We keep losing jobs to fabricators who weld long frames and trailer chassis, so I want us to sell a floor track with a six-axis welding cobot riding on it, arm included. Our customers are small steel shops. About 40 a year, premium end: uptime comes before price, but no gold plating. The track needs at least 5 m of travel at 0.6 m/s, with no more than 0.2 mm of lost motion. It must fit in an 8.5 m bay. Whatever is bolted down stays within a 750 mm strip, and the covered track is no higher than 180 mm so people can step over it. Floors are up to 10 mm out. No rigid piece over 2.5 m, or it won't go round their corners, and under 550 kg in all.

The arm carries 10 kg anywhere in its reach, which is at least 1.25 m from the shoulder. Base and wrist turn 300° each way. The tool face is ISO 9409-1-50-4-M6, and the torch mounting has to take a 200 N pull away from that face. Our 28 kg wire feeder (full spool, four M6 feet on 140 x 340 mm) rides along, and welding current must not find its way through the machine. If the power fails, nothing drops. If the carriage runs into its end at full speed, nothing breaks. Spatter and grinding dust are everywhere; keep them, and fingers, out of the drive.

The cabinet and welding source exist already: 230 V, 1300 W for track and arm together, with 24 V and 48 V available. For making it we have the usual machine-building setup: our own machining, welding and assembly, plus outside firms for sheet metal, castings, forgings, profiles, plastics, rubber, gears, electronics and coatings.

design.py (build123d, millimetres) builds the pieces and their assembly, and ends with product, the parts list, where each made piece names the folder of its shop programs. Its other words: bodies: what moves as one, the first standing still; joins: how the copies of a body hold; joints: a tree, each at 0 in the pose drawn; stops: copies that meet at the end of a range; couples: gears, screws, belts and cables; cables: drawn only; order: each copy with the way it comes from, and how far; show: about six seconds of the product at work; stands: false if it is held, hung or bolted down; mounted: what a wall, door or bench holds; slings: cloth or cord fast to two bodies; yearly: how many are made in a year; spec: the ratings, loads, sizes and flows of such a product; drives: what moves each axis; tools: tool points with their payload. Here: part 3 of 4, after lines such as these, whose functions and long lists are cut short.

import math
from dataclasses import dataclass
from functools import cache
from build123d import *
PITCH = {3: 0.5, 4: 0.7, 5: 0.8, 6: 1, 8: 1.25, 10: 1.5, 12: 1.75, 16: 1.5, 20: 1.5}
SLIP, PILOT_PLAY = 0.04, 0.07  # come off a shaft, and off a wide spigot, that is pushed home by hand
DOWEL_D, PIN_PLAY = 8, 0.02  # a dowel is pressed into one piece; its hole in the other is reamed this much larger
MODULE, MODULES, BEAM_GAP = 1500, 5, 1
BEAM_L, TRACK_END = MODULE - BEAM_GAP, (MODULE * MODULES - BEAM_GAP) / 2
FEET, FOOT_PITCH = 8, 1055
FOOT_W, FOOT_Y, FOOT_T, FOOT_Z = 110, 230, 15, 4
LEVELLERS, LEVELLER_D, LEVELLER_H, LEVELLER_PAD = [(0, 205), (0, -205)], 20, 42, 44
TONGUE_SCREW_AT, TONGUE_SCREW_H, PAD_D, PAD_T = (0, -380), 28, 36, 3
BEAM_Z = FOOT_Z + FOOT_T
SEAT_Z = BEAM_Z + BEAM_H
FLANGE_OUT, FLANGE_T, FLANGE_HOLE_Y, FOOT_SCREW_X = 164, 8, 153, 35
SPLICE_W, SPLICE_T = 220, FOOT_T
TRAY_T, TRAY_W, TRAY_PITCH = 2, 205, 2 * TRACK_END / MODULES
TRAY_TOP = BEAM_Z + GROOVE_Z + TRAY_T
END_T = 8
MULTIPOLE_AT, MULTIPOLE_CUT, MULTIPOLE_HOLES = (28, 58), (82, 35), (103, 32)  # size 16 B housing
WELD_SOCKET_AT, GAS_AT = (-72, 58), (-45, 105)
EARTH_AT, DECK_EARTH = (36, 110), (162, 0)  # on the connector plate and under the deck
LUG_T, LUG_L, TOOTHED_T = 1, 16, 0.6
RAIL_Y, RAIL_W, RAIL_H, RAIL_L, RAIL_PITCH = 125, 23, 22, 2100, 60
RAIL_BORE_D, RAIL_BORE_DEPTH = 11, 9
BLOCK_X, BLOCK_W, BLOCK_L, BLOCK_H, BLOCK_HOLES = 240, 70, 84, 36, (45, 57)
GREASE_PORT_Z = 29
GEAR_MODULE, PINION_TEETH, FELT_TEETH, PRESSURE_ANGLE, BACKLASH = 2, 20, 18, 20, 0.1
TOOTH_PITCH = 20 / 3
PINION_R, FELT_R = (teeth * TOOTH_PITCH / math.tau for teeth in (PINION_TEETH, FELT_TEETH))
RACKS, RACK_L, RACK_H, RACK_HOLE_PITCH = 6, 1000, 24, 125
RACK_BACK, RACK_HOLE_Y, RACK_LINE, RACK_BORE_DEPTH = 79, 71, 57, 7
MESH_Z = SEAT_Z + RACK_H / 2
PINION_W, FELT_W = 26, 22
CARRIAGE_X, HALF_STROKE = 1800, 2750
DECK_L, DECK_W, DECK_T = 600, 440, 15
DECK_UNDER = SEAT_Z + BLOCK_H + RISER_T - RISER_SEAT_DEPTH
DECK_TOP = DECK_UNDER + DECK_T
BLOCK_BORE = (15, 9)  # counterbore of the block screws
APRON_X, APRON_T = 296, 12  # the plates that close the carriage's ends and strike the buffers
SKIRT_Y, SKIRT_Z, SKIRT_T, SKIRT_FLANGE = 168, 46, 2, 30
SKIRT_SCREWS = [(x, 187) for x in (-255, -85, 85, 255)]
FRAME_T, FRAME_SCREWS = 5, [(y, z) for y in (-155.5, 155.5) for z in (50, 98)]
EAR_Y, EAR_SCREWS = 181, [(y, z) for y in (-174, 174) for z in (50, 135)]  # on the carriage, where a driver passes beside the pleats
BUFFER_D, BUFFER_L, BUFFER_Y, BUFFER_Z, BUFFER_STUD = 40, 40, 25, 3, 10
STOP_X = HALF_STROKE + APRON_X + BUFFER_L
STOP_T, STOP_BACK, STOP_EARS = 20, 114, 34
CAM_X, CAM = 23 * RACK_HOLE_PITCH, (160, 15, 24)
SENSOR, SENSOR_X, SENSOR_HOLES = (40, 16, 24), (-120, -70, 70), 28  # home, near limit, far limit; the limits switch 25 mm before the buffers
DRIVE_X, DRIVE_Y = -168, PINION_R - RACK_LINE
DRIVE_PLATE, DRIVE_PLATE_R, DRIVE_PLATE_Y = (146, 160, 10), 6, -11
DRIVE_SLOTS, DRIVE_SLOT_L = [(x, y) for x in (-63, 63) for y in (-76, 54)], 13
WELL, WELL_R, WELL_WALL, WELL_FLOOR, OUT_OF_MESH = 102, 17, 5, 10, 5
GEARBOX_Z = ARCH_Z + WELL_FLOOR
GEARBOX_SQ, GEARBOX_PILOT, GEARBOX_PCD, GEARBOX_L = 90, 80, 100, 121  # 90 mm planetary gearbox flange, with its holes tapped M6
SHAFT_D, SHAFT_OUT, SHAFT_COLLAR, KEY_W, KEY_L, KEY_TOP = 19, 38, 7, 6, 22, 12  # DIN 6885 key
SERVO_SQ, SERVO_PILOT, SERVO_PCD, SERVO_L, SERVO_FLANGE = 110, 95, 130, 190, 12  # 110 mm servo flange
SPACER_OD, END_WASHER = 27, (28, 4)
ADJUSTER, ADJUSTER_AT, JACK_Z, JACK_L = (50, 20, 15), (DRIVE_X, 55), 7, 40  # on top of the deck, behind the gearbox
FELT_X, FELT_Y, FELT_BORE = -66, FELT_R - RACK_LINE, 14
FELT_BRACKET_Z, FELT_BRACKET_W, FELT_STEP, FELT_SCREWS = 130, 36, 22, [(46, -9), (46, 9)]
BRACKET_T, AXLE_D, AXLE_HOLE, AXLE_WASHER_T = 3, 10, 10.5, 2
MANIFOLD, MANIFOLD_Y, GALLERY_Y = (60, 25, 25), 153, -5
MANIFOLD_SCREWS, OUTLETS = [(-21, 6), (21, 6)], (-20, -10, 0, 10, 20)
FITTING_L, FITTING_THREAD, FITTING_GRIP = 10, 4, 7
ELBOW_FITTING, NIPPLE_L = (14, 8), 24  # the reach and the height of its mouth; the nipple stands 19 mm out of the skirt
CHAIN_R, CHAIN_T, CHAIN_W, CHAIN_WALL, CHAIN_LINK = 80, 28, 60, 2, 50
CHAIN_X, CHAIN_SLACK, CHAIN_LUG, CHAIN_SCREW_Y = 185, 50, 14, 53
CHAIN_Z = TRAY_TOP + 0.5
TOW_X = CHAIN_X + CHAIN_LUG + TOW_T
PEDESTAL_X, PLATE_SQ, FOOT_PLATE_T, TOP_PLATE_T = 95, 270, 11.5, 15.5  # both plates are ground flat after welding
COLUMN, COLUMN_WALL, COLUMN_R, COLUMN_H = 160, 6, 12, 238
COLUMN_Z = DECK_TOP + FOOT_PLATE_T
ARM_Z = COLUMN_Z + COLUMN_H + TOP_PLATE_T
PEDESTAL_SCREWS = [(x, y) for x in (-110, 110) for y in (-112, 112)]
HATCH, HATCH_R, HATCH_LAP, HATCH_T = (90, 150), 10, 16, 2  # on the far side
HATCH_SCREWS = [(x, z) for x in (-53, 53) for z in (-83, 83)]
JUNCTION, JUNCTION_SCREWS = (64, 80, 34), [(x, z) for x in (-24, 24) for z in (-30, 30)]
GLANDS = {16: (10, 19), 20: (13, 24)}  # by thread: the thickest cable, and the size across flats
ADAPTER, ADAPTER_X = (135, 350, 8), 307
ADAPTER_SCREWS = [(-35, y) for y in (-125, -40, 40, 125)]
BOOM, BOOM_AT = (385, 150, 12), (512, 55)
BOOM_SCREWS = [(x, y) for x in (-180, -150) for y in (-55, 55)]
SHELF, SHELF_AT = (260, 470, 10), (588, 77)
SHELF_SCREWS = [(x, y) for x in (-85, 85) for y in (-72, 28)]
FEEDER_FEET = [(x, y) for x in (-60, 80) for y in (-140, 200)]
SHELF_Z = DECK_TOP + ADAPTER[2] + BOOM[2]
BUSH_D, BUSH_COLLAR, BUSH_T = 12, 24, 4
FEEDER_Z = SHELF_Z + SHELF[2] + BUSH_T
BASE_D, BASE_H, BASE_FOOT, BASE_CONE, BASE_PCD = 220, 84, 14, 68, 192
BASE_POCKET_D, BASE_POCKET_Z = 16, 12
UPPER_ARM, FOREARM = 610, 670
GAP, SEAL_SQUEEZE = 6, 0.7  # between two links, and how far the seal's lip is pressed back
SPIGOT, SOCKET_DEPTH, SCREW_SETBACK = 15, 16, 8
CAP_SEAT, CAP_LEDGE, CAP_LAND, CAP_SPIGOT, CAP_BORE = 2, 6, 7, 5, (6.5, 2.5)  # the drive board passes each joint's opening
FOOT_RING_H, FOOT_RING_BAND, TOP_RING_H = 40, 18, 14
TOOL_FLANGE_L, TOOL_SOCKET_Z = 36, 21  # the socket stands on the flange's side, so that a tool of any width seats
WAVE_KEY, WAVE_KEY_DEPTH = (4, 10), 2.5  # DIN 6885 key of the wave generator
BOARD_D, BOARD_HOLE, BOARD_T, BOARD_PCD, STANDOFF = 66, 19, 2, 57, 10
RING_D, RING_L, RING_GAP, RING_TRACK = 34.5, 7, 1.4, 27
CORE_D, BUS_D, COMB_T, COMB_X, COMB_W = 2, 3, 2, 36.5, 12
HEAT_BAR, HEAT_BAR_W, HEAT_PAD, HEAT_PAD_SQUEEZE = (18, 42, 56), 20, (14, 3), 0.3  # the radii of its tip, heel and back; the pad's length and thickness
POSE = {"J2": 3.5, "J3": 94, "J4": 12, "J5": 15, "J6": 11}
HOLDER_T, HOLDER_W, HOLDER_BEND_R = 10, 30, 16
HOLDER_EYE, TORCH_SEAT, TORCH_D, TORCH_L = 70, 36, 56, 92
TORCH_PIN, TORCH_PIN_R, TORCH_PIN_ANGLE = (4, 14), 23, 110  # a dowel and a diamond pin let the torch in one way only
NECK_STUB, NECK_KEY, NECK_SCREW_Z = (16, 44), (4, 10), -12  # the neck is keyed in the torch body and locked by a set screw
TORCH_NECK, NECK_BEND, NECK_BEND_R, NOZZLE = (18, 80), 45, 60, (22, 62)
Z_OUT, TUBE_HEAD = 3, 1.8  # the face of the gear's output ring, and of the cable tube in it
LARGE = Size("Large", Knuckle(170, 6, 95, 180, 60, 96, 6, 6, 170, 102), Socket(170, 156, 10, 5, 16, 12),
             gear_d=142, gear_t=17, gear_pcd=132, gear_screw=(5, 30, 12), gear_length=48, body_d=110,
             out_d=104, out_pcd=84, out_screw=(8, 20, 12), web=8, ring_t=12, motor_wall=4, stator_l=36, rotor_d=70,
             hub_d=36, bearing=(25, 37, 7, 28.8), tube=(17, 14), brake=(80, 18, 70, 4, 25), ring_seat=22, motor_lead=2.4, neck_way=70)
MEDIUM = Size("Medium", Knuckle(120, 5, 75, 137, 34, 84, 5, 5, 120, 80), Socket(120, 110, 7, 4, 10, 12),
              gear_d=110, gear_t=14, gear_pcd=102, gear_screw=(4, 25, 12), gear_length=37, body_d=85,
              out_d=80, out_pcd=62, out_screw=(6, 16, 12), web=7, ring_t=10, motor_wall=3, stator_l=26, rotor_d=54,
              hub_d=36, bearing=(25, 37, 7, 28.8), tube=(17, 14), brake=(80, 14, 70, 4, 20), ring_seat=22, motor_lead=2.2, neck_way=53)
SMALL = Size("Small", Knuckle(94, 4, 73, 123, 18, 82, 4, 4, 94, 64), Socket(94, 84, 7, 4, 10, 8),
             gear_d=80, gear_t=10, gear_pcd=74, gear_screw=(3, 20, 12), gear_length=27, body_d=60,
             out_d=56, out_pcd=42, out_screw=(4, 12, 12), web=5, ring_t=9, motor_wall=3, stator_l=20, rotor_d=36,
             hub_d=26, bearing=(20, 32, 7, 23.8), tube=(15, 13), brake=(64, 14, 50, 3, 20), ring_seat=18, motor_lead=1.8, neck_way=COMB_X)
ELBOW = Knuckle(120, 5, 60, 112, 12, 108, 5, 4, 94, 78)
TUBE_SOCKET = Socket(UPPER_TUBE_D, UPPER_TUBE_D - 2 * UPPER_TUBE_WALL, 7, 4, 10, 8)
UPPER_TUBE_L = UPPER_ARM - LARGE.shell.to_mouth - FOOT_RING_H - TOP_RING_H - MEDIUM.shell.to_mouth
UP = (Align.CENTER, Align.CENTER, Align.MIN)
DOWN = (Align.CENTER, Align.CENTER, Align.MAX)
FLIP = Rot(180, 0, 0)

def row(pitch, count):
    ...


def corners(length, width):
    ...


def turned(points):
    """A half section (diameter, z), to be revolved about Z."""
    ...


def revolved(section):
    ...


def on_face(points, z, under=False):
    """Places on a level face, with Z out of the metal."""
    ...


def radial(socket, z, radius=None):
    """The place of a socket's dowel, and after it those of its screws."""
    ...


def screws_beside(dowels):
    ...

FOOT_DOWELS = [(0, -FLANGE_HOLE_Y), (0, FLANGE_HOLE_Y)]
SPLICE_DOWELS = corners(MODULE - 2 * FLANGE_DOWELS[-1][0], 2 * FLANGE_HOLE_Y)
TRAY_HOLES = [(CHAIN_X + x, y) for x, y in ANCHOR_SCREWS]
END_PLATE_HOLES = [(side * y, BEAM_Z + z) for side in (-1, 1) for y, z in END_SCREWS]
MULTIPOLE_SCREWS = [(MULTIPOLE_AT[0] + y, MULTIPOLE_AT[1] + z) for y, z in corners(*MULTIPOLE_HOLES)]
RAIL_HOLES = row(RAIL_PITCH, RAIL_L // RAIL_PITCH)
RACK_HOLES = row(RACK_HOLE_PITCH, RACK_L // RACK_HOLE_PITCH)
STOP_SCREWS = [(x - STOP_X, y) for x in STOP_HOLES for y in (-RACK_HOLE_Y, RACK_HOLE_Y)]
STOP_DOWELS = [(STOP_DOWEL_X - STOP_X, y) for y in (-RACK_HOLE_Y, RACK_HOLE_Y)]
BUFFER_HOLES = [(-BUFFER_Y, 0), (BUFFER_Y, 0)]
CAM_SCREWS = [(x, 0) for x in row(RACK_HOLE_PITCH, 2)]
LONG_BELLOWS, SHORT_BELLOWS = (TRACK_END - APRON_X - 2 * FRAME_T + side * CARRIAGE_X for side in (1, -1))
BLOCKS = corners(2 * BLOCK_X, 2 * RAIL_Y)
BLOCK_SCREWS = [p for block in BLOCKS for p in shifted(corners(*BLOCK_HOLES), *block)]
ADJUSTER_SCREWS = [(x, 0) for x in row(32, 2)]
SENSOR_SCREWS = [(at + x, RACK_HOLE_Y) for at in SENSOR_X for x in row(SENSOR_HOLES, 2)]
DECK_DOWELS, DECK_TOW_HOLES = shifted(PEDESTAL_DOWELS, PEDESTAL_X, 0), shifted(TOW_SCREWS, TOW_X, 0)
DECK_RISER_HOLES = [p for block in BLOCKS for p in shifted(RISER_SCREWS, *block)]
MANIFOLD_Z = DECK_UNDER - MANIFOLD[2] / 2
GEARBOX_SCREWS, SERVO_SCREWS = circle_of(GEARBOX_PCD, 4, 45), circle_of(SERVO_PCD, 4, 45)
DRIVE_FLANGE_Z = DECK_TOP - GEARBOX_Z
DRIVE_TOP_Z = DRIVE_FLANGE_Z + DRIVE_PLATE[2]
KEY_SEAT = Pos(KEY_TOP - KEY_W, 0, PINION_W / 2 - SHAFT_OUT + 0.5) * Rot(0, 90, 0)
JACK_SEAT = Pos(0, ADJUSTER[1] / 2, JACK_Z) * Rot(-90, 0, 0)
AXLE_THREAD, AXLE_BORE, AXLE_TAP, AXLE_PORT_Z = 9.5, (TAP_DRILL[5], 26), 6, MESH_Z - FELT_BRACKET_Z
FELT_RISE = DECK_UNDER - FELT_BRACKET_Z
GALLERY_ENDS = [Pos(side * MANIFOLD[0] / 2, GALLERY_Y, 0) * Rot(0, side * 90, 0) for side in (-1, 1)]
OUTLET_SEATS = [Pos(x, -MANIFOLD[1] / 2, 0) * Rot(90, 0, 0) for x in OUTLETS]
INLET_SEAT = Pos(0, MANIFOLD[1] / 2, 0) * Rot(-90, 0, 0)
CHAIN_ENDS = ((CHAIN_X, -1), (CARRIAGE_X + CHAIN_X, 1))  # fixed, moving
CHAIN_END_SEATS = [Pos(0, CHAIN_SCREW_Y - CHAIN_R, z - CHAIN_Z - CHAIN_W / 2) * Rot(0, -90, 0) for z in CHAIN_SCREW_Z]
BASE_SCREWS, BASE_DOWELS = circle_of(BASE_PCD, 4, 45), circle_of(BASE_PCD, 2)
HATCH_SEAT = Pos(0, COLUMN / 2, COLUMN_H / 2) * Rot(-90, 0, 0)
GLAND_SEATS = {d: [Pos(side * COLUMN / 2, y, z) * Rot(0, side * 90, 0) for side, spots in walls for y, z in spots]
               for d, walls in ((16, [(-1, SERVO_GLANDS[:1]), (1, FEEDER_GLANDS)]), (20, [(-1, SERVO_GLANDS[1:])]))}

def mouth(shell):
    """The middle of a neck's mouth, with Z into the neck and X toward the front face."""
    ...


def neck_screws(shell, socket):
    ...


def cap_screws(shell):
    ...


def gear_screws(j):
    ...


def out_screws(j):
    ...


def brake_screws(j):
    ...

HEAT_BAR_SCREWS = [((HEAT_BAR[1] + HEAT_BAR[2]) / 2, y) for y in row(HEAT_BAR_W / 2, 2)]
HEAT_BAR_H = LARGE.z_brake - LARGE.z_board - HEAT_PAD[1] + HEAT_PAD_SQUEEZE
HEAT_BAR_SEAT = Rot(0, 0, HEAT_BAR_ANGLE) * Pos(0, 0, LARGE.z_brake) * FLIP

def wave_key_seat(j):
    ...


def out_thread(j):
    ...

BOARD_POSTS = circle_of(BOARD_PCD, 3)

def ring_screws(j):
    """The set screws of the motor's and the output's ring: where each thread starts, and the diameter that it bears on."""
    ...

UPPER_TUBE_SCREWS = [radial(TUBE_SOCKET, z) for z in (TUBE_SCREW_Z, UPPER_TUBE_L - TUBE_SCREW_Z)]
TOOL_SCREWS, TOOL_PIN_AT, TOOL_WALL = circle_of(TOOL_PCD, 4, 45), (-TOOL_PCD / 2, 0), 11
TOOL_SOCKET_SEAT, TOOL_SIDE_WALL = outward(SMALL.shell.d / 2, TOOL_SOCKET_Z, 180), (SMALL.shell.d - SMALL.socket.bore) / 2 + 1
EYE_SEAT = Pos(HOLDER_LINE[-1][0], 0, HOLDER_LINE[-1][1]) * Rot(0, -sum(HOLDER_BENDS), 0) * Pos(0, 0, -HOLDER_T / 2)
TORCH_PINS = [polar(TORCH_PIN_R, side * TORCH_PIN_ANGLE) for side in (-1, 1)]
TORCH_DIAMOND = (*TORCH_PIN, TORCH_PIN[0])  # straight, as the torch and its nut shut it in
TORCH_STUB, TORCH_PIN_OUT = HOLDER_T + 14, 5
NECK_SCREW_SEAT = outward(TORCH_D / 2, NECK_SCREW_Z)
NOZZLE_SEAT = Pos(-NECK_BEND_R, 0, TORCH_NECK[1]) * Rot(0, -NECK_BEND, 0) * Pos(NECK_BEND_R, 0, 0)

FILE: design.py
@cache
def make_torch_neck():
    with BuildPart() as neck:
        revolve(turned([(0, 0), (30, 0), (30, 16), (TORCH_NECK[0], 30), (TORCH_NECK[0], TORCH_NECK[1]), (0, TORCH_NECK[1])]), Axis.Z)
        Cylinder((NECK_STUB[0] - SLIP) / 2, NECK_STUB[1], align=DOWN)
        Box(NECK_STUB[0] / 2 + 3, NECK_KEY[0] - 0.02, NECK_KEY[1], align=(Align.MIN, Align.CENTER, Align.MAX))
        with BuildSketch(Plane.XY.offset(TORCH_NECK[1])):
            Circle(TORCH_NECK[0] / 2)
        revolve(axis=Axis((-NECK_BEND_R, 0, TORCH_NECK[1]), (0, -1, 0)), revolution_arc=NECK_BEND)
        with Locations(NOZZLE_SEAT):
            Cylinder(8, 14, align=UP)
            Cylinder(3, NOZZLE[1] - 2, align=UP)  # contact tip
    return neck.part


@cache
def make_nozzle():
    d, length = NOZZLE
    return revolved([(16, 0), (d, 0), (d, length - 20), (17, length), (14, length), (16, length - 20)])


# ======== Where each copy stands, what holds it, and when it goes in

PLACES, BODY, WHERE = {}, {}, {}
pieces, joins, joints, couples, drives = {}, [], [], [], []
PLUS_X, MINUS_X, ABOVE, BELOW, FAR = (1, 0, 0), (-1, 0, 0), (0, 0, 1), (0, 0, -1), (0, 1, 0)
TEAL, WHITE, GREY, YELLOW = "#1f8783 paint", "#f1f1ec paint", "#8b8b8d paint", "#d4cf35 paint"
STEEL, ALUMINIUM, CASTING = "mild steel S235", "aluminium 6061-T6", "aluminium A356"
ACROSS = Plane.YZ.location


def made(material, finish, folder=None, **more):
    return {"folder": folder, "material": material, "finish": finish, **more}


def bought(name, finish=None, grams=None, material=None, **more):
    return {key: value for key, value in {"bought": name, "finish": finish, "grams": grams, "material": material, **more}.items() if value}


def bought_diamond(d, length, shank_d):
    return bought(f"diamond locating pin {d} x {length}, shank {shank_d} m6, hardened and ground", "steel", material="tool steel O1")


def threads(d, seats, length, male=False, pitch=None):
    return [{"male": male, "d": d, "pitch": pitch or PITCH[d], "from": point(at), "to": point(at, 0, 0, -length)} for at in seats]


def point(frame, *xyz):
    return [round(v, 3) for v in (frame * Pos(*xyz)).position]


def way(frame, *xyz):
    return [round(v, 6) for v in (frame * Pos(*xyz or ABOVE)).position - frame.position]


def place(piece, kind, body, spots):
    """Lists copies of a piece on a body, and gives their names."""
    pieces[piece] = {**kind, "folder": kind["folder"] or piece.lower().replace(" ", "_")} if "folder" in kind else kind
    names = []
    for spot in spots:
        PLACES.setdefault(piece, []).append(spot)
        names.append(f"{piece}-{len(PLACES[piece])}")
        BODY[names[-1]], WHERE[names[-1]] = body, spot
    return names


def within(frames, spots):
    return [frame * spot for frame in frames for spot in spots]


def join(copies, other, how):
    joins.extend([copy, other, how] for copy in copies)


def put(copies, side=None, travel=60):
    return [{"put": copies, "from": list(side), "travel": travel} if side else {"put": copies}]


def each(copies, side, travel=60):
    return [step for copy in copies for step in put([copy], side, travel)]


def axially(copies, travel=40, sense=1):
    """Screws, pins and fittings come in along their own axes."""
    sides = {}
    for copy in copies:
        sides.setdefault(tuple(way(WHERE[copy], 0, 0, sense)), []).append(copy)
    return [step for side, same in sides.items() for step in put(same, side, travel)]


def group(name, steps):
    return [{"group": name, "steps": steps}]


def dowels_in(copy, spots, z):
    """Dowels that are pressed into a plate, from the height z in it upward."""
    pins = place("Dowel", bought(f"ISO2338 {DOWEL_D}x20"), BODY[copy], within([WHERE[copy]], on_face(spots, z)))
    join(pins, copy, "press")
    return pins


def earthed(body, lug):
    """An earth lead's terminal, screwed down on a toothed washer that bites through the paint."""
    return (place("Earth washer", bought("toothed lock washer DIN 6798 A M5", "zinc steel"), body, [lug * Pos(0, 0, -TOOTHED_T)])
            + place("Earth lug", bought("ring terminal DIN 46234 M5, 6 mm2", "tinned copper", material="copper"), body, [lug])
            + place("Earth screw", bought("ISO4762 M5x8"), body, [lug * Pos(0, 0, LUG_T)]))


# ---- Frame
SIDES = [Rot(0, 0, 180), Pos()]  # near, far
ENDS = [Rot(0, 0, 180), Pos()]
foot_spots = [Pos(x, 0, FOOT_Z) for x in row(FOOT_PITCH, FEET)]
tie_spots = [Pos(x, 0, BEAM_Z - SPLICE_T) for x in row(MODULE, MODULES - 1)]
beams = place("Beam", made("aluminium 6063-T6", "#5c5d60 aluminium"), "frame", [Pos(x, 0, BEAM_Z) * side for side in SIDES for x in row(MODULE, MODULES)])
feet = place("Foot", made(STEEL, TEAL), "frame", foot_spots)
ties = place("Splice tie", made(STEEL, "black paint"), "frame", tie_spots)
foot_dowels = [dowels_in(foot, FOOT_DOWELS, FOOT_T - 12) for foot in feet]
tie_dowels = [dowels_in(tie, SPLICE_DOWELS, SPLICE_T - 12) for tie in ties]
FOOT_SCREW = bought("ISO4762 M8x20")
foot_screws = place("Foot screw", FOOT_SCREW, "frame", within(foot_spots, on_face(screws_beside(FOOT_DOWELS), FOOT_T + FLANGE_T)))
near_tie_screws, far_tie_screws = (place("Foot screw", FOOT_SCREW, "frame", within(tie_spots, on_face(screws_beside(half), SPLICE_T + FLANGE_T))) for half in (SPLICE_DOWELS[:2], SPLICE_DOWELS[2:]))
LEVELLER = bought("hollow levelling screw M20 x 1.5 for an M10 anchor", "blackened steel", material="steel C45", threads=threads(LEVELLER_D, [Pos(0, 0, LEVELLER_H)], LEVELLER_H - PAD_T, male=True))
levellers = place("Leveller", LEVELLER, "frame", within(foot_spots, on_face(LEVELLERS, -FOOT_Z)))
leveller_nuts = place("Leveller nut", bought("ISO4035 M20x1.5", "blackened steel"), "frame", within(foot_spots, on_face(LEVELLERS, FOOT_T)))
TONGUE_SCREW = bought("levelling screw M12 x 25 with a 36 mm pad", "zinc steel", material="steel C45", threads=threads(12, [Pos(0, 0, TONGUE_SCREW_H)], TONGUE_SCREW_H - PAD_T, male=True))
tongue_screws = place("Tongue screw", TONGUE_SCREW, "frame", within(foot_spots, on_face([TONGUE_SCREW_AT], -FOOT_Z)))
trays = place("Chain tray", made("galvanised steel DX51D", "zinc steel"), "frame", [Pos(x, 0, TRAY_TOP - TRAY_T) for x in row(TRAY_PITCH, MODULES)])
rail_spots = [Pos(x, y, SEAT_Z) for y in (-RAIL_Y, RAIL_Y) for x in row(RAIL_L, 3)]
rails = place("Rail", bought("linear guide profile rail HGR25 x 2100, hardened and ground", "steel", 6700, "hardened shaft steel"), "frame", rail_spots)
rail_screws = place("Rail screw", bought("ISO4762 M6x25"), "frame", within(rail_spots, on_face([(x, 0) for x in RAIL_HOLES], RAIL_H - RAIL_BORE_DEPTH)))
rail_caps = place("Rail cap", bought("hole cap C6 for size 25 rail", "#2f7d4a plastic", 0.3, "acetal (POM)"), "frame", within(rail_spots, on_face([(x, 0) for x in RAIL_HOLES], RAIL_H)))
joins += [[plug, rails[k // len(RAIL_HOLES)], "press"] for k, plug in enumerate(rail_caps)]  # their crush ribs are left out
RACK_SET = "helical rack set, module 2: hardened racks 24 x 24 x 1000, ground pinion of 20 teeth, felt pinion of 18"
rack_spots = [Pos(x, -RACK_LINE, MESH_Z) for x in row(RACK_L, RACKS)]
racks = place("Rack", bought(RACK_SET, "blackened steel", 4050, "steel C45"), "frame", rack_spots)
rack_screws = place("Rack screw", bought("ISO4762 M6x30"), "frame", within(rack_spots, on_face([(x, RACK_LINE - RACK_HOLE_Y) for x in RACK_HOLES], RACK_H / 2 - RACK_BORE_DEPTH)))
cam_spots = [Pos(x, RACK_HOLE_Y, SEAT_Z) for x in (-CAM_X, CAM_X)]
cams = place("Switch cam", made(STEEL, "zinc steel"), "frame", cam_spots)
cam_screws = place("Cam screw", bought("ISO10642 M6x35"), "frame", within(cam_spots, on_face(CAM_SCREWS, CAM[2])))
stop_spots = within(ENDS, [Pos(STOP_X, 0, SEAT_Z)])
stop_plates = place("Stop plate", made(STEEL, "zinc steel"), "frame", stop_spots)
stop_screws = place("Stop screw", bought("ISO10642 M6x30"), "frame", within(stop_spots, on_face(STOP_SCREWS, STOP_T)))
stop_dowels = [dowels_in(plate, STOP_DOWELS, -10) for plate in stop_plates]
buffer_spots = within(stop_spots, [Pos(0, 0, BUFFER_Z) * ACROSS])
buffer_plates = place("Buffer plate", made(STEEL, "zinc steel"), "frame", buffer_spots)
joins += [[*pair, "weld"] for pair in zip(buffer_plates, stop_plates)]  # MIG fillets above and below
BUFFER = bought("elastomer profile damper 40 x 40 with M8 stud, 82 J in 16 mm", "#d9a441 plastic", 65, "TPU", threads=threads(8, [Pos()], BUFFER_STUD, male=True))

buffers = place("Buffer", BUFFER, "frame", within(buffer_spots, on_face(BUFFER_HOLES, 0, under=True)))
plate_spots = within(ENDS, [Pos(TRACK_END, 0, 0) * ACROSS])
near_plate = Pos(-TRACK_END - END_T, 0, 0) * ACROSS
end_plates = place("Connector plate", made(STEEL, "#68686a paint"), "frame", [near_plate]) + place("End plate", made(STEEL, "#68686a paint"), "frame", plate_spots[1:])
end_screws = place("End plate screw", bought("ISO4762 M6x20"), "frame", within(plate_spots, on_face(END_PLATE_HOLES, END_T)))
sockets = place("Multipole socket", bought("heavy-duty multipole socket size 16 B, 500 V 16 A and 48 V 40 A modules", "#9a9da0 paint", 320), "frame", [near_plate * Pos(*MULTIPOLE_AT) * FLIP])
socket_screws = place("Socket screw", bought("ISO4762 M4x12"), "frame", within([near_plate], on_face(MULTIPOLE_SCREWS, -4, under=True)))
sockets += place("Welding socket", bought("insulated welding current socket 35-50, 300 A", "black plastic", 110, threads=threads(20, [Pos()], 20, male=True)), "frame", [near_plate * Pos(*WELD_SOCKET_AT) * FLIP])
sockets += place("Gas coupling", bought("shielding gas quick coupling, M12", "brass", 40, threads=threads(12, [Pos()], 10, male=True)), "frame", [near_plate * Pos(*GAS_AT) * FLIP])
FRAME_EARTH = near_plate * Pos(*EARTH_AT, END_T + TOOTHED_T) * Rot(0, 0, 90)
frame_earth = earthed("frame", FRAME_EARTH)
anchored_trays = [Pos(-k * TRAY_PITCH, 0, 0) for k in range(MODULES // 2 + 1)]
anchor = place("Chain anchor", made(STEEL, "zinc steel"), "frame", within(anchored_trays, [Pos(CHAIN_X, 0, 0)]))
anchor_screws = place("Anchor screw", bought("ISO4762 M5x12"), "frame", within(anchored_trays, on_face(TRAY_HOLES, TRAY_TOP + BRACKET_T)))
anchor_nuts = place("Anchor nut", bought("ISO4032 M5"), "frame", within(anchored_trays, on_face(TRAY_HOLES, TRAY_TOP - TRAY_T, under=True)))
clamp_spots = within(anchored_trays[1:], [Pos(CHAIN_X, -CHAIN_R, CHAIN_Z + CHAIN_W / 2) * FLIP])
clamps = place("Cable clamp", bought("strain relief block 52 x 24 for cables", "black plastic", material="PA6", threads=threads(5, CHAIN_END_SEATS, CHAIN_LUG)), "frame", clamp_spots)
clamp_screws = place("Chain screw", bought("ISO4762 M5x16"), "frame", within(clamp_spots, within(CHAIN_END_SEATS, [Pos(0, 0, BRACKET_T)])))

# ---- Carriage
CARRIAGE = Pos(CARRIAGE_X, 0, 0)
block_spots = [CARRIAGE * Pos(x, y, SEAT_Z) * Rot(0, 0, 180 * (x > 0)) for x, y in BLOCKS]
grease_port = Pos(BLOCK_L / 2, 0, GREASE_PORT_Z) * Rot(0, 90, 0)
blocks = place("Ball block", bought("linear guide ball block HGW25CC, light preload, with wipers", "steel", 590, "bearing steel 100Cr6",
                                    threads=threads(8, on_face(corners(*BLOCK_HOLES), BLOCK_H), 14) + threads(6, [grease_port], 8)), "carriage", block_spots)
TUBE_FITTING = bought("push-in fitting M6 for 3 mm tube, 80 bar", "brass", threads=threads(6, [Pos()], FITTING_THREAD, male=True))
block_fittings = place("Block fitting", TUBE_FITTING, "carriage", within(block_spots, [grease_port]))
risers = place("Riser", made(STEEL, "blackened steel"), "carriage", within(block_spots, [Pos(0, 0, BLOCK_H)]))
deck = place("Deck", made(STEEL, TEAL), "carriage", [CARRIAGE * Pos(0, 0, DECK_UNDER)])
apron_spots = within([CARRIAGE], within(ENDS, [Pos(APRON_X - APRON_T, 0, 0) * ACROSS]))
aprons = place("Apron", made(STEEL, TEAL), "carriage", apron_spots)
join(aprons, deck[0], "weld")  # MIG fillets on both sides
riser_screws = place("Riser screw", bought("ISO10642 M5x25"), "carriage", within([CARRIAGE], on_face(DECK_RISER_HOLES, DECK_TOP)))
block_screws = place("Block screw", bought("ISO4762 M8x30"), "carriage", within([CARRIAGE], on_face(BLOCK_SCREWS, DECK_TOP - BLOCK_BORE[1])))
skirt_spots = within([CARRIAGE], SIDES)
skirts = place("Near skirt", made("steel DC01", TEAL), "carriage", skirt_spots[:1]) + place("Far skirt", made("steel DC01", TEAL), "carriage", skirt_spots[1:])
skirt_nuts = [place("Skirt nut", bought("CLINCH M5"), "carriage", within([spot], on_face(SKIRT_SCREWS, DECK_UNDER - SKIRT_T, under=True))) for spot in skirt_spots]
joins += [[clinch, skirt, "press"] for skirt, clinches in zip(skirts, skirt_nuts) for clinch in clinches]
skirt_screws = place("Skirt screw", bought("ISO10642 M5x20"), "carriage", within(skirt_spots, on_face(SKIRT_SCREWS, DECK_TOP)))
sensors = place("Proximity switch", bought("inductive proximity switch 24 V PNP, 5 mm, with a three-core lead", "#e0b020 plastic", 40), "carriage", [CARRIAGE * Pos(x, RACK_HOLE_Y, DECK_UNDER) for x in SENSOR_X])
sensor_screws = place("Switch screw", bought("ISO4762 M4x25"), "carriage", within([CARRIAGE], on_face(SENSOR_SCREWS, DECK_UNDER - SENSOR[2] + 5, under=True)))
deck_earth = earthed("carriage", CARRIAGE * Pos(*DECK_EARTH, DECK_UNDER - TOOTHED_T) * Rot(0, 180, 0))
tow = place("Tow bracket", made(STEEL, "zinc steel"), "carriage", [CARRIAGE * Pos(TOW_X, 0, 0)])
tow_screws = place("Tow screw", bought("ISO10642 M5x20"), "carriage", within([CARRIAGE], on_face(DECK_TOW_HOLES, DECK_TOP)))
CHAIN = "cable chain 56 x 24, R 80, 62 links, with strain-relief end brackets"
chain = place("Cable chain", bought(CHAIN, "black plastic", 1100, "PA6"), "carriage", [Pos()])
chain_ends, chain_screws = [], []
for body, (x, side), head in zip(("frame", "carriage"), CHAIN_ENDS, (Pos(0, 0, BRACKET_T), Pos(0, 0, CHAIN_X - TOW_X) * FLIP)):
    spot = Pos(x, side * CHAIN_R, CHAIN_Z + CHAIN_W / 2) * Rot(90 - 90 * side, 0, 0)
    chain_ends += place("Chain end", bought(CHAIN, "black plastic", 30, "PA6", threads=threads(5, CHAIN_END_SEATS, CHAIN_LUG)), body, [spot])
    chain_screws.append(place("Chain screw", bought("ISO4762 M5x16"), body, within([spot], within(CHAIN_END_SEATS, [head]))))

# ---- Bellows
WAY_COVER = "way cover 330 x 112, 228 pleats of spatter-proof coated aramid, with PVC stiffeners and bonded end frames"
BELLOWS = bought(WAY_COVER, "#7b7b7c fabric", 5400, "fabric")
covers = place("Near bellows", BELLOWS, "carriage", [Pos(FRAME_T - TRACK_END, 0, 0)]) + place("Far bellows", BELLOWS, "carriage", [Pos(TRACK_END - FRAME_T - SHORT_BELLOWS, 0, 0)])
FRAME = bought(WAY_COVER, "#68686a paint", material=STEEL, threads=threads(4, on_face(FRAME_SCREWS, FRAME_T), FRAME_T))
fixed_frames = place("Bellows frame", FRAME, "frame", within(plate_spots, [Pos(0, 0, -FRAME_T)]))
moving_frames = place("Bellows flange", bought(WAY_COVER, "#68686a paint", material=STEEL), "carriage", within(apron_spots, [Pos(0, 0, APRON_T)]))
for cover, *frames in zip(covers, fixed_frames, moving_frames):
    join(frames, cover, "glue")
frame_screws = place("Bellows screw", bought("ISO4762 M4x12"), "frame", within(plate_spots, on_face(FRAME_SCREWS, END_T)))
apron_screws = place("Apron screw", bought("ISO4762 M4x12"), "carriage", within(apron_spots, on_face(EAR_SCREWS, APRON_T + FRAME_T)))


# ---- Drive
def in_mesh(x, radius):
    """The turn that puts a tooth into the nearest gap of the rack."""
    return Rot(0, 0, math.degrees(-math.remainder(CARRIAGE_X + x, TOOTH_PITCH) / radius))


DRIVE = CARRIAGE * Pos(DRIVE_X, DRIVE_Y, GEARBOX_Z)
SHAFT, SERVO = DRIVE * in_mesh(DRIVE_X, PINION_R), DRIVE * Pos(0, 0, GEARBOX_L)
GEARBOX, MOTOR = "planetary gearbox size 90, 10:1, 5 arcmin", "AC servo motor 230 V 750 W 3000 rpm with 24 V brake and absolute encoder"
drive_plate = place("Drive plate", made(STEEL, "#c9b92c zinc steel"), "carriage", [DRIVE])
drive_washers = place("Drive washer", bought("ISO7089 M8"), "carriage", within([DRIVE], on_face(DRIVE_SLOTS, DRIVE_TOP_Z)))
drive_screws = place("Drive screw", bought("ISO4762 M8x25"), "carriage", within([DRIVE], on_face(DRIVE_SLOTS, DRIVE_TOP_Z + 1.6)))
gearbox = place("Gearbox case", bought(GEARBOX, "#2e2c2b paint", 2200, threads=threads(6, on_face(GEARBOX_SCREWS, 0, under=True), 14) + threads(8, on_face(SERVO_SCREWS, GEARBOX_L), 21)), "carriage", [DRIVE])
gearbox += place("Gearbox output", bought(GEARBOX, "steel", 900, threads=threads(6, [Pos(0, 0, 0.5 - SHAFT_OUT) * FLIP], 16)), "pinion", [SHAFT])
gearbox += place("Gearbox input", bought(GEARBOX, "steel", 300), "servo rotor", [DRIVE])
gearbox_screws = place("Gearbox screw", bought("ISO10642 M6x20"), "carriage", within([DRIVE], on_face(GEARBOX_SCREWS, -WELL_FLOOR, under=True)))
servo = place("Servo case", bought(MOTOR, "#b3b0d0 paint", 4300), "carriage", [SERVO])
servo += place("Servo rotor", bought(MOTOR, "steel", 1700), "servo rotor", [SERVO])
servo += place("Servo encoder cap", bought(MOTOR, "#e4e3f4 plastic", 200), "carriage", [SERVO * Pos(0, 0, SERVO_L)])
servo_screws = place("Servo screw", bought("ISO4762 M8x25"), "carriage", within([SERVO], on_face(SERVO_SCREWS, SERVO_FLANGE)))
spacer = place("Pinion spacer", made("steel C45", "blackened steel"), "pinion", [SHAFT * Pos(0, 0, PINION_W - SHAFT_OUT)])
pinion = place("Pinion", bought(RACK_SET, "steel", 220, "case-hardening steel 16MnCr5"), "pinion", [SHAFT * Pos(0, 0, MESH_Z - GEARBOX_Z)])
key = place("Key", bought("parallel key DIN 6885 A 6 x 6 x 22", "steel", 6, "steel C45"), "pinion", [SHAFT * KEY_SEAT])
end_washer = place("End washer", made(STEEL, "zinc steel"), "pinion", [SHAFT * Pos(0, 0, -SHAFT_OUT) * FLIP])
pinion_screw = place("Pinion screw", bought("ISO4762 M6x16"), "pinion", [WHERE[end_washer[0]] * Pos(0, 0, END_WASHER[1])])
adjuster_spot = CARRIAGE * Pos(*ADJUSTER_AT, DECK_TOP)
adjuster = place("Mesh adjuster", made(STEEL, TEAL), "carriage", [adjuster_spot])
adjuster_screws = place("Adjuster screw", bought("ISO10642 M6x25"), "carriage", within([adjuster_spot], on_face(ADJUSTER_SCREWS, ADJUSTER[2])))
jack = place("Jack screw", bought(f"ISO4026 M6x{JACK_L}"), "carriage", [DRIVE * Pos(0, DRIVE_PLATE_Y + DRIVE_PLATE[1] / 2 + JACK_L, DRIVE_FLANGE_Z + JACK_Z) * Rot(-90, 0, 0)])
jack_nut = place("Jack nut", bought("ISO4032 M6"), "carriage", [adjuster_spot * JACK_SEAT])

FELT = CARRIAGE * Pos(FELT_X, FELT_Y, FELT_BRACKET_Z)
felt_bracket = place("Felt wheel bracket", made(STEEL, "zinc steel", "felt_bracket"), "carriage", [FELT])
felt_screws = place("Felt bracket screw", bought("ISO4762 M5x10"), "carriage", within([FELT], on_face(FELT_SCREWS, FELT_RISE - BRACKET_T, under=True)))
felt_axle = place("Felt axle", made("free-cutting steel 11SMnPb30", "zinc steel"), "carriage", [FELT])
felt_washer = place("Felt axle washer", bought(f"ISO7089 M{AXLE_D}"), "carriage", [FELT * Pos(0, 0, -AXLE_WASHER_T)])
felt_nut = place("Felt axle nut", bought(f"ISO4035 M{AXLE_D}"), "carriage", [FELT * Pos(0, 0, BRACKET_T)])
FELT_INLET = FELT * Pos(0, 0, AXLE_THREAD)
felt_fitting = place("Felt axle fitting", bought("push-in swivel elbow M5 for 3 mm tube, 80 bar", "brass", threads=threads(5, [Pos()], FITTING_THREAD, male=True)), "carriage", [FELT_INLET])
felt_wheel = place("Felt wheel", bought(RACK_SET, "#d8cfb4 felt", 12, "felt"), "felt wheel", [FELT * Pos(0, 0, AXLE_PORT_Z) * in_mesh(FELT_X, FELT_R)])
GREASE = CARRIAGE * Pos(0, MANIFOLD_Y, MANIFOLD_Z)
manifold = place("Grease manifold", made("brass C360", "brass"), "carriage", [GREASE])
manifold_screws = place("Manifold screw", bought("ISO4762 M5x30"), "carriage", within([GREASE], on_face(MANIFOLD_SCREWS, -MANIFOLD[2] / 2, under=True)))
GREASE_FITTING = bought(f"grease fitting DIN 71412 M6, {NIPPLE_L} long", "brass", 7, threads=threads(6, [Pos()], 5, male=True))
METERING_FITTING = bought("metering push-in fitting M5 for 3 mm tube, with throttle and check valve", "brass", threads=threads(5, [Pos()], FITTING_THREAD, male=True))
manifold_fittings = place("Manifold plug", bought("ISO4026 M6x6"), "carriage", within([GREASE], GALLERY_ENDS))  # set with thread sealant
manifold_fittings += place("Grease fitting", GREASE_FITTING, "carriage", [GREASE * INLET_SEAT]) + place("Metering fitting", METERING_FITTING, "carriage", within([GREASE], OUTLET_SEATS))

MM_PER_DEGREE = PINION_TEETH * TOOTH_PITCH / 360
joints += [
    {"name": "track", "type": "slide", "on": "frame", "moves": "carriage", "at": point(CARRIAGE, 0, 0, SEAT_Z + RAIL_H), "axis": PLUS_X, "range": [-HALF_STROKE - CARRIAGE_X, HALF_STROKE - CARRIAGE_X]},
    {"name": "pinion", "type": "hinge", "on": "carriage", "moves": "pinion", "at": point(DRIVE), "axis": ABOVE},
    {"name": "servo rotor", "type": "hinge", "on": "carriage", "moves": "servo rotor", "at": point(SERVO), "axis": ABOVE},
    {"name": "felt wheel", "type": "hinge", "on": "carriage", "moves": "felt wheel", "at": point(FELT, 0, 0, AXLE_PORT_Z), "axis": ABOVE}]
meshing_rack = racks[int(RACKS / 2 + (CARRIAGE_X + DRIVE_X) / RACK_L)]
couples += [
    {"follows": "pinion", "drive": "track", "ratio": -1 / MM_PER_DEGREE, "between": [pinion[0], meshing_rack], "unit": True},
    {"follows": "felt wheel", "drive": "track", "ratio": -PINION_TEETH / FELT_TEETH / MM_PER_DEGREE, "between": [felt_wheel[0], meshing_rack], "unit": True},
    {"follows": "servo rotor", "drive": "pinion", "ratio": 10, "between": [gearbox[2], gearbox[1]], "unit": True}]
# 23.9 and 71.7 N m at 300 rpm, on a pitch radius of 21.22 mm
drives += [{"joint": "track", "by": servo[:2], "rated": 1125, "peak": 3375, "speed": 666, "brake": True}]

# ---- Pedestal, shelf and feeder
PEDESTAL = CARRIAGE * Pos(PEDESTAL_X, 0, 0)
COLUMN_SPOT = PEDESTAL * Pos(0, 0, COLUMN_Z)
HATCH_SPOT = COLUMN_SPOT * HATCH_SEAT
pedestal = place("Pedestal foot", made(STEEL, TEAL), "carriage", [PEDESTAL * Pos(0, 0, DECK_TOP)]) + place("Column", made(STEEL, TEAL), "carriage", [COLUMN_SPOT])
pedestal += place("Pedestal top", made(STEEL, TEAL), "carriage", [COLUMN_SPOT * Pos(0, 0, COLUMN_H)])
join(pedestal[::2], pedestal[1], "weld")  # MIG fillets all round
pedestal_screws = place("Pedestal screw", bought("ISO4762 M10x25"), "carriage", within([PEDESTAL], on_face(PEDESTAL_SCREWS, COLUMN_Z)))
deck_dowels, arm_dowels = dowels_in(deck[0], DECK_DOWELS, DECK_T - 12), dowels_in(pedestal[2], BASE_DOWELS, TOP_PLATE_T - 12)
hatch = place("Hatch", made("steel DC01", TEAL), "carriage", [HATCH_SPOT])
junction = place("Junction box", bought("junction box with terminals for 24 V and for 48 V 30 A, IP65", "#9a9da0 paint", 180, threads=threads(4, on_face(JUNCTION_SCREWS, 0), 10)), "carriage", [HATCH_SPOT])
junction_screws, hatch_screws = (place("Hatch screw", bought("ISO7380 M4x8"), "carriage", within([HATCH_SPOT], on_face(spots, HATCH_T))) for spots in (JUNCTION_SCREWS, HATCH_SCREWS))
glands = []
for piece, d in (("Gland", 16), ("Servo gland", 20)):
    kind = bought(f"cable gland M{d} for {GLANDS[d][0] - 5} to {GLANDS[d][0]} mm", "#9a9da0 plastic", d // 2, "PA6", threads=threads(d, [Pos()], 8, male=True))
    glands += place(piece, kind, "carriage", within([COLUMN_SPOT], GLAND_SEATS[d]))

ADAPTER_SPOT, BOOM_SPOT = CARRIAGE * Pos(ADAPTER_X, 0, DECK_TOP), CARRIAGE * Pos(*BOOM_AT, DECK_TOP + ADAPTER[2])
SHELF_SPOT, FEEDER = CARRIAGE * Pos(*SHELF_AT, SHELF_Z), CARRIAGE * Pos(*SHELF_AT, FEEDER_Z)
adapter = place("Shelf adapter", made(STEEL, "zinc steel"), "carriage", [ADAPTER_SPOT])
adapter_screws = place("Adapter screw", bought("ISO4762 M8x20"), "carriage", within([ADAPTER_SPOT], on_face(ADAPTER_SCREWS, ADAPTER[2])))
boom = place("Shelf boom", made(STEEL, "black paint"), "carriage", [BOOM_SPOT])
boom_screws = place("Shelf screw", bought("ISO10642 M8x20"), "carriage", within([BOOM_SPOT], on_face(BOOM_SCREWS, BOOM[2])))
shelf = place("Feeder shelf", made("aluminium 5052-H32", YELLOW), "carriage", [SHELF_SPOT])
shelf_screws = place("Shelf screw", bought("ISO10642 M8x20"), "carriage", within([SHELF_SPOT], on_face(SHELF_SCREWS, SHELF[2])))
bushes = place("Insulating bush", made("acetal (POM)", "black plastic"), "carriage", within([SHELF_SPOT], on_face(FEEDER_FEET, SHELF[2]) + on_face(FEEDER_FEET, 0, under=True)))
feeder_screws = place("Feeder screw", bought("ISO4762 M6x30"), "carriage", within([SHELF_SPOT], on_face(FEEDER_FEET, -BUSH_T, under=True)))
WIRE_FEEDER = "MIG wire feeder 42 V, four rolls, with a 15 kg spool"
feeder = place("Feeder case", bought(WIRE_FEEDER, "#2f2f31 plastic", 11500, threads=threads(6, on_face(FEEDER_FEET, 0, under=True), 15)), "carriage", [FEEDER])
for part, finish, grams in (("Spool cover", "#38383a plastic", 900), ("Wire spool", "#8a8582 plastic", 15400)):
    feeder += place(part, bought(WIRE_FEEDER, finish, grams), "carriage", [FEEDER])

# ---- Arm
# Rated is the gear's limit for its mean torque, and peak that for starting and stopping; the motors could give 330, 150 and 55 N m for good.
RATINGS = {  # gear size, rated and peak N m, degrees a second, motor N m, grams of the gear, the motor and the brake
    LARGE: (32, 281, 433, 120, 3.9, 3100, 1700, 450), MEDIUM: (25, 140, 204, 180, 1.8, 1500, 750, 350), SMALL: (17, 51, 70, 180, 0.66, 520, 290, 200)}
RATIO = 100  # the gear passes 85% of the motor's torque
TUBE_METAL = {LARGE: ALUMINIUM, MEDIUM: ALUMINIUM, SMALL: STEEL}  # the small cable tube bears its ring's set screw on a wall of 1 mm
cap_steps, flanges = [], {}


def radial_screws(socket, frame, seats, spigot):
    """Clocks a spigot in its socket with the dowel, and screws it fast."""
    (pin, *screws), size = within([frame], seats), f"{socket.screw}x{socket.screw_length}"
    pins = place(f"Radial dowel {socket.screw} mm", bought(f"ISO2338 {size}"), BODY[spigot], [pin * Pos(0, 0, -socket.screw_length)])
    join(pins, spigot, "press")
    return axially(pins + place(f"Radial screw M{socket.screw}", bought(f"ISO10642 M{size}"), BODY[spigot], screws), 25)


def fit_cap(name, finish, folder, shell, frame, body):
    spot = frame * Pos(0, 0, CAP_SEAT - shell.length) * Rot(0, 180, 0) * Rot(0, 0, 180)
    cap_steps.extend(axially(place(name, made(ALUMINIUM, finish, folder), body, [spot]), 30))
    cap_steps.extend(axially(place("Cap screw", bought("ISO7380 M3x8"), body, within([spot], on_face(cap_screws(shell), CAP_BORE[1]))), 20))


def fit_heat_bar(frame, body):
    spot = frame * HEAT_BAR_SEAT
    bar = place("Heat bar", made(ALUMINIUM, "aluminium"), body, [spot])
    screws = place("Heat bar screw", bought("ISO4762 M3x30"), body, within([spot], on_face(HEAT_BAR_SCREWS, HEAT_BAR_H)))
    pad = place("Heat pad", bought("thermal gap pad 3 mm, 6 W/mK, insulating", "#8f9bb0 rubber", material="silicone"), body, [spot * Pos(HEAT_BAR[0], 0, HEAT_BAR_H)])
    return axially(bar) + axially(screws + pad)


def fit_joint(axis, j, frame, out, host, partner, link, finish):
    """One joint: its housing stands at frame on the host body, its output flange at out on the partner."""
    size, rated, peak, speed, torque, gear_g, motor_g, brake_g = RATINGS[j]
    spin, folder, front, back = f"{axis} rotor", j.name.lower(), way(frame), way(frame, *BELOW)
    part = lambda name, kind, body, *spots: place(f"{j.name} {name}", kind, body, spots or [frame])
    gear = f"hollow strain wave reducer size {size}, {RATIO}:1, with crossed roller bearing"
    motor = f"frameless servo motor {j.body_d} mm, 48 V, {torque} N m"
    brake = f"spring-applied hollow brake {j.brake[0]} mm, 48 V, {round(peak / RATIO, 1)} N m"  # it slips at the gear's peak torque
    pin = bought_diamond(*j.pin)
    ball = f"BEARING {6800 + j.bearing[0] // 5}"
    housing = place(f"{link} housing", made(CASTING, finish, f"{folder}_housing"), host, [frame])
    case = part("gear case", bought(gear, "steel", round(0.5 * gear_g)), host)
    output = part("gear output", bought(gear, "steel", round(0.35 * gear_g), threads=threads(j.out_screw[0], on_face(out_screws(j), Z_OUT), out_thread(j))), partner, out)
    wave = part("wave generator", bought(gear, "steel", round(0.15 * gear_g)), spin)
    tube = part("cable tube", made(TUBE_METAL[j], "steel" if j is SMALL else "aluminium"), partner, out)
    shaft = part("rotor shaft", made("alloy steel 42CrMo4", "steel"), spin)
    wave_key = place("Wave generator key", bought("parallel key DIN 6885 A {0} x {0} x {1}".format(*WAVE_KEY), "steel", material="steel C45"), spin, [frame * wave_key_seat(j)])
    magnets = part("rotor", bought(motor, "steel", round(0.25 * motor_g)), spin)
    winding = part("stator", bought(motor, "copper", round(0.75 * motor_g)), host)
    can = part("motor housing", made(ALUMINIUM, "aluminium"), host)
    case_pin = part("joint dowel", pin, host, frame * Pos(*j.case_pin_at, j.z_flange + j.pin[1] / 2) * FLIP)
    inner, outer = (part(f"bearing {race} ring", bought(ball), body, frame * Pos(0, 0, j.z_brake)) for race, body in (("inner", spin), ("outer", host)))
    coil = part("brake", bought(brake, "blackened steel", round(0.85 * brake_g), threads=threads(3, on_face(BOARD_POSTS, j.z_posts, under=True), 7)), host)
    disc = part("brake disc", bought(brake, "steel", round(0.15 * brake_g)), spin)
    coil_screws = part("brake screw", bought("ISO4762 M{}x{}".format(*j.brake[3:])), host, *within([frame], on_face(brake_screws(j), j.z_posts, under=True)))
    rings = []
    for name, body, (mouth_at, d) in zip(("motor", "output"), (spin, partner), ring_screws(j)):
        wall = (RING_D - d) / 2
        hub = part(f"{name} encoder ring", bought(f"nonius encoder ring, 32 and 31 pole pairs, on a hub of bore {d}", "#3a3a3c plastic", 15, threads=threads(3, [mouth_at], wall)), body)
        rings.append(put(hub, back) + axially(place("Encoder ring screw", bought("ISO4026 M3x5"), body, [frame * mouth_at * Pos(0, 0, 5 - wall - SLIP / 2)]), 20))
    post = bought(f"hexagon standoff M3 x {STANDOFF}, male and female", "brass", 2, threads=threads(3, [Pos()], 6, male=True) + threads(3, [Pos(0, 0, STANDOFF)], 7))
    posts = place("Standoff", post, host, within([frame], on_face(BOARD_POSTS, j.z_posts, under=True)))
    board = place("Drive board", made("FR4", "green plastic"), host, [frame * Pos(0, 0, j.z_board) * FLIP])
    comb_post = place("Standoff", post, host, within([frame], on_face(BOARD_POSTS[:1], j.z_plugs, under=True)))
    comb = place("Lead comb", made("acetal (POM)", "black plastic"), host, [frame * Pos(0, 0, j.z_plugs - STANDOFF - COMB_T)])
    board_screws, comb_screw = (place("Board screw", bought("ISO7380 M3x6"), host, within([frame], on_face(spots, z, under=True)))
                                for spots, z in ((BOARD_POSTS[1:], j.z_plugs), (BOARD_POSTS[:1], j.z_plugs - STANDOFF - COMB_T)))
    case_screws = part("gear screw", bought("ISO4762 M{}x{}".format(*j.gear_screw)), host, *within([frame], on_face(gear_screws(j), j.z_gear)))
    flange = part("output flange", made(ALUMINIUM, "aluminium"), partner, out)
    flanges[axis] = flange[0]
    out_pin = part("joint dowel", pin, partner, out * Pos(*j.out_pin_at, Z_OUT + j.pin[1] / 2) * Rot(0, 0, j.out_pin_angle) * FLIP)
    flange_screws = part("flange screw", bought("ISO4762 M{}x{}".format(*j.out_screw)), partner, *within([out], on_face(out_screws(j), Z_OUT + j.web)))
    lip = part("seal", bought(f"face lip seal {j.collar_d:.0f} mm", "#4a4a4c rubber", round(j.shell.d / 10), "rubber NBR"), partner, out)
    bush = part("cable bush", bought(f"flanged edge protection bush for a {j.tube[1] + 2} mm hole", "black plastic", material="PA6"), partner, out)
    cap_steps.extend([{"put": comb, "path": [way(frame, -10, 0, 0), way(frame, 0, 0, -60)]}] + axially(comb_screw, 60))
    fit_cap(f"{link} cap", finish, f"{folder}_cap", j.shell, frame, host)
    join(inner, shaft[0], "press")
    # Each diamond pin is pressed in up to its head, with its lands along the screw circle: the pilots centre, and the pin only clocks.
    join(case_pin, case[0], "press")
    join(out_pin, flange[0], "press")
    # Only what never wears is bonded; rings, board, brake and motor come off the gear with a key and a puller.
    join(magnets, shaft[0], "glue")
    join(winding, can[0], "glue")
    join(tube, output[0], "glue")
    join(lip, flange[0], "press")  # stretched on
    joints.append({"name": spin, "type": "hinge", "on": host, "moves": spin, "at": point(frame, 0, 0, j.z_brake), "axis": front})
    # On J1 and J2 the housing moves and the output stands, so their rotors turn the other way.
    couples.append({"follows": spin, "drive": axis, "ratio": RATIO if j is LARGE else -RATIO, "between": wave + output, "unit": True})
    drives.append({"joint": axis, "by": winding + magnets, "rated": rated, "peak": peak, "speed": speed, "brake": True})
    # The shaft is pressed into its bearing up to the shoulder before the motor slides onto the gear.
    motor_steps = (put(can) + put(winding, front, 90) + put(inner + outer, back)
                   + group(f"{axis} shaft", put(shaft) + put(magnets, back, 110) + axially(wave_key)) + put([f"@{axis} shaft"], front, 130))
    cartridge = (put(case + output + wave) + axially(case_pin) + put(tube, front, 150) + group(f"{axis} motor", motor_steps) + put([f"@{axis} motor"], back, 130) + put(coil + disc, back)
                 + axially(coil_screws) + rings[0] + (fit_heat_bar(frame, host) if j is LARGE else []) + axially(posts) + put(board, back) + axially(board_screws + comb_post) + rings[1])
    return group(axis, put(housing) + group(f"{axis} cartridge", cartridge) + put([f"@{axis} cartridge"], front, 160) + axially(case_screws) + put(bush, front)
                 + group(f"{axis} flange", put(flange) + axially(out_pin)) + put([f"@{axis} flange"], front) + axially(flange_screws) + put(lip, front))


def behind_mouth(shell, frame):
    """Where the output flange stands whose spigot enters this neck."""
    return frame * mouth(shell) * Pos(0, 0, -GAP)


def on_flange(shell, out):
    """Where the housing stands whose neck takes this output flange."""
    return out * Pos(0, 0, GAP) * mouth(shell).inverse()


BASE = PEDESTAL * Pos(0, 0, ARM_Z)
J1 = OUT1 = BASE * Pos(0, 0, BASE_H + GAP) * FLIP
OUT2 = behind_mouth(LARGE.shell, J1)
J2 = OUT2 * Rot(0, 0, 180 + POSE["J2"])
UPPER = J2 * mouth(LARGE.shell) * FLIP  # Z runs up the upper arm

J3 = J2 * Pos(UPPER_ARM, 0, MEDIUM.shell.to_neck - LARGE.shell.to_neck) * Rot(0, 0, 180)
OUT3 = J3 * Rot(0, 0, 180 - POSE["J3"])
ELBOW_SPOT = OUT3 * Pos(0, 0, GAP) * FLIP
FORE = ELBOW_SPOT * mouth(ELBOW) * FLIP * Pos(0, 0, -SOCKET_DEPTH)  # Z runs along the forearm
J4 = ELBOW_SPOT * Pos(FOREARM, 0, SMALL.shell.to_neck - ELBOW.to_neck) * Rot(0, 0, 180)
OUT4 = J4 * Rot(0, 0, 180 - POSE["J4"])
J5 = on_flange(SMALL.shell, OUT4)
OUT5 = J5 * Rot(0, 0, 90 + POSE["J5"])
J6 = on_flange(SMALL.shell, OUT5)
OUT6 = J6 * Rot(0, 0, 180 - POSE["J6"])
TOOL = OUT6 * Pos(0, 0, GAP)
HOLDER = TOOL * Pos(0, 0, TOOL_FLANGE_L)
TORCH = HOLDER * EYE_SEAT
NECK = TORCH * Pos(0, 0, TORCH_STUB)

LINKS = ["carriage", "shoulder", "upper arm", "forearm", "wrist 1", "wrist 2", "tool"]
for k, frame in enumerate((J1, J2, J3, J4, J5, J6), 1):
    reach, now = (160, -POSE["J3"]) if k == 3 else (360, POSE.get(f"J{k}", 0) * (-1 if k in (4, 6) else 1))
    joints.append({"name": f"J{k}", "type": "hinge", "on": LINKS[k - 1], "moves": LINKS[k], "at": point(frame), "axis": way(frame), "range": [-reach - now, reach - now]})

base = place("Arm base", made(ALUMINIUM, "#dcdcdc paint"), "carriage", [BASE])
base_screws = place("Base screw", bought("ISO4762 M8x25"), "carriage", within([BASE], on_face(BASE_SCREWS, BASE_POCKET_Z)))
arm_steps = put(base, ABOVE) + axially(base_screws, 100)
arm_steps += fit_joint("J1", LARGE, J1, OUT1, "shoulder", "carriage", "Shoulder", GREY) + put(["@J1"], ABOVE)
arm_steps += radial_screws(LARGE.socket, BASE, radial(LARGE.socket, BASE_H - SCREW_SETBACK), flanges["J1"])
arm_steps += fit_joint("J2", LARGE, J2, OUT2, "upper arm", "shoulder", "Upper arm", WHITE) + put(["@J2"], way(J2, *BELOW))
arm_steps += radial_screws(LARGE.socket, J1, neck_screws(LARGE.shell, LARGE.socket), flanges["J2"])
foot_ring = place("Foot ring", made(ALUMINIUM, "aluminium"), "upper arm", [UPPER])
upper_tube = place("Upper arm tube", made(ALUMINIUM, GREY), "upper arm", [UPPER * Pos(0, 0, FOOT_RING_H)])
top_ring = place("Top ring", made(ALUMINIUM, GREY), "upper arm", [UPPER * Pos(0, 0, FOOT_RING_H + UPPER_TUBE_L)])
arm_steps += axially(foot_ring) + radial_screws(LARGE.socket, J2, neck_screws(LARGE.shell, LARGE.socket), foot_ring[0]) + axially(upper_tube) + axially(top_ring)
for seats, spigot in zip(UPPER_TUBE_SCREWS, foot_ring + top_ring):
    arm_steps += radial_screws(TUBE_SOCKET, WHERE[upper_tube[0]], seats, spigot)
arm_steps += fit_joint("J3", MEDIUM, J3, OUT3, "upper arm", "forearm", "Elbow drive", WHITE) + put(["@J3"], way(UPPER))
arm_steps += radial_screws(MEDIUM.socket, J3, neck_screws(MEDIUM.shell, MEDIUM.socket), top_ring[0])
elbow_housing = place("Elbow housing", made(CASTING, WHITE), "forearm", [ELBOW_SPOT])
forearm = place("Forearm tube", made(ALUMINIUM, "aluminium"), "forearm", [FORE])
arm_steps += put(elbow_housing, way(J3)) + radial_screws(MEDIUM.socket, ELBOW_SPOT, radial(MEDIUM.socket, -SCREW_SETBACK), flanges["J3"])
fit_cap("Elbow cap", "#8796a8 paint", None, ELBOW, ELBOW_SPOT, "forearm")
arm_steps += axially(forearm) + radial_screws(SMALL.socket, ELBOW_SPOT, neck_screws(ELBOW, SMALL.socket), forearm[0])
for k, frame, out, link, finish in ((4, J4, OUT4, "Wrist", WHITE), (5, J5, OUT5, "Wrist", WHITE), (6, J6, OUT6, "Hand", GREY)):
    arm_steps += fit_joint(f"J{k}", SMALL, frame, out, LINKS[k - 1], LINKS[k], link, finish) + put([f"@J{k}"], way(frame, *MINUS_X))
    arm_steps += radial_screws(SMALL.socket, frame, neck_screws(SMALL.shell, SMALL.socket), forearm[0] if k == 4 else flanges[f"J{k - 1}"])
# Epoxy fills the play at both ends of each tube and carries the bending: 2.3 N/mm2 at the forearm's root, at J3's peak torque.
join(foot_ring + top_ring, upper_tube[0], "glue")
join(elbow_housing + ["Wrist housing-1"], forearm[0], "glue")
tool_flange = place("Tool flange", made(ALUMINIUM, "aluminium"), "tool", [TOOL])
arm_steps += axially(tool_flange) + radial_screws(SMALL.socket, TOOL, radial(SMALL.socket, SCREW_SETBACK), flanges["J6"])
TOOL_SOCKET = bought("signal socket, 4 pins, 60 V 1 A, M6 mounting thread", "steel", 5, threads=threads(6, [Pos()], TOOL_SIDE_WALL, male=True))
arm_steps += axially(place("Tool socket", TOOL_SOCKET, "tool", [TOOL * TOOL_SOCKET_SEAT]))

tool_pin = place("Tool pin", bought("ISO2338 6x14"), "tool", [HOLDER * Pos(*TOOL_PIN_AT, -8)])
join(tool_pin, tool_flange[0], "press")
holder = place("Torch holder", made("aluminium 5052-H32", "aluminium"), "tool", [HOLDER])
centring_ring = place("Centring ring", made("steel C45", "blackened steel"), "tool", [HOLDER])
torch_pins = place("Torch dowel", bought("ISO2338 {}x{}".format(*TORCH_PIN)), "tool", within([TORCH], on_face(TORCH_PINS[:1], -TORCH_PIN_OUT)))
torch_diamond = place("Torch diamond pin", bought_diamond(*TORCH_DIAMOND), "tool", [TORCH * Pos(*TORCH_PINS[1], TORCH_PIN[1] - TORCH_PIN_OUT) * Rot(0, 0, 90) * FLIP])
join(centring_ring + torch_pins + torch_diamond, holder[0], "press")
holder_screws = place("Holder screw", bought("ISO4762 M6x20"), "tool", within([HOLDER], on_face(TOOL_SCREWS, HOLDER_T)))
TORCH_GRIP = (TORCH_D - NECK_STUB[0]) / 2
torch_threads = threads(TORCH_SEAT, [Pos(0, 0, TORCH_STUB)], 16, True, 1.5) + threads(6, [NECK_SCREW_SEAT], TORCH_GRIP)
torch_body = place("Torch body", bought("robot MIG torch body 350 A, insulated, with two dowel holes and a keyed seat for the neck", "#2b2b2d plastic", 520, threads=torch_threads), "tool", [TORCH])
torch_nut = place("Torch nut", bought("torch nut M36 x 1.5, 55 across flats", "aluminium", material=ALUMINIUM, threads=threads(TORCH_SEAT, [Pos(0, 0, 12)], 12, pitch=1.5)), "tool", [TORCH * Pos(0, 0, HOLDER_T)])
torch_neck = place("Torch neck", bought("keyed MIG torch swan neck 45 degrees with contact tip", "#a2a0a0 paint", 330, threads=threads(16, [NOZZLE_SEAT * Pos(0, 0, 14)], 14, True)), "tool", [NECK])
neck_screw = place("Neck screw", bought(f"ISO4026 M6x{TORCH_GRIP:g}"), "tool", [TORCH * NECK_SCREW_SEAT * Pos(0, 0, -SLIP / 2)])
nozzle = place("Gas nozzle", bought("MIG gas nozzle 14 mm, screwed", "#55504e paint", 60, threads=threads(16, [Pos(0, 0, 14)], 14)), "tool", [NECK * NOZZLE_SEAT])

# ---- Order of assembly
order = []
for k, middle in enumerate(row(MODULE, MODULES)):
    # Each module is built on its feet, with the tie at its far end, and is set down on the dowels of the tie before it.
    here = lambda copies: [copy for copy in copies if abs(WHERE[copy].position.X - middle) < MODULE / 2]
    steps = put(here(feet) + ties[k:k + 1]) + axially(here(sum(foot_dowels, [])) + sum(tie_dowels[k:k + 1], [])) + axially(here(levellers + tongue_screws), sense=-1) + axially(here(leveller_nuts))
    steps += put(here(beams), ABOVE) + axially(here(foot_screws + near_tie_screws), 100) + put(here(trays), PLUS_X, MODULE + SPLICE_W)
    for copies, path in ((anchor, [[0, 20, 0], [0, 0, 120]]), (clamps, [[20, 0, 0], [0, 50, 0], [0, 0, 120]])):
        steps += [{"put": here(copies), "path": path}] * bool(here(copies))
    steps += axially(here(anchor_screws), 100) + axially(here(anchor_nuts + clamp_screws))
    order += group(f"module {k + 1}", steps) + put([f"@module {k + 1}"], ABOVE if k else None) + axially(here(far_tie_screws), 100)
order += each(rails, ABOVE) + axially(rail_screws) + axially(rail_caps) + each(racks, ABOVE) + axially(rack_screws) + put(cams, ABOVE) + axially(cam_screws)
order += put(chain + chain_ends, PLUS_X, TRACK_END) + axially(chain_screws[0])
order += put(blocks, PLUS_X, TRACK_END - CARRIAGE_X + DECK_L) + axially(block_fittings)
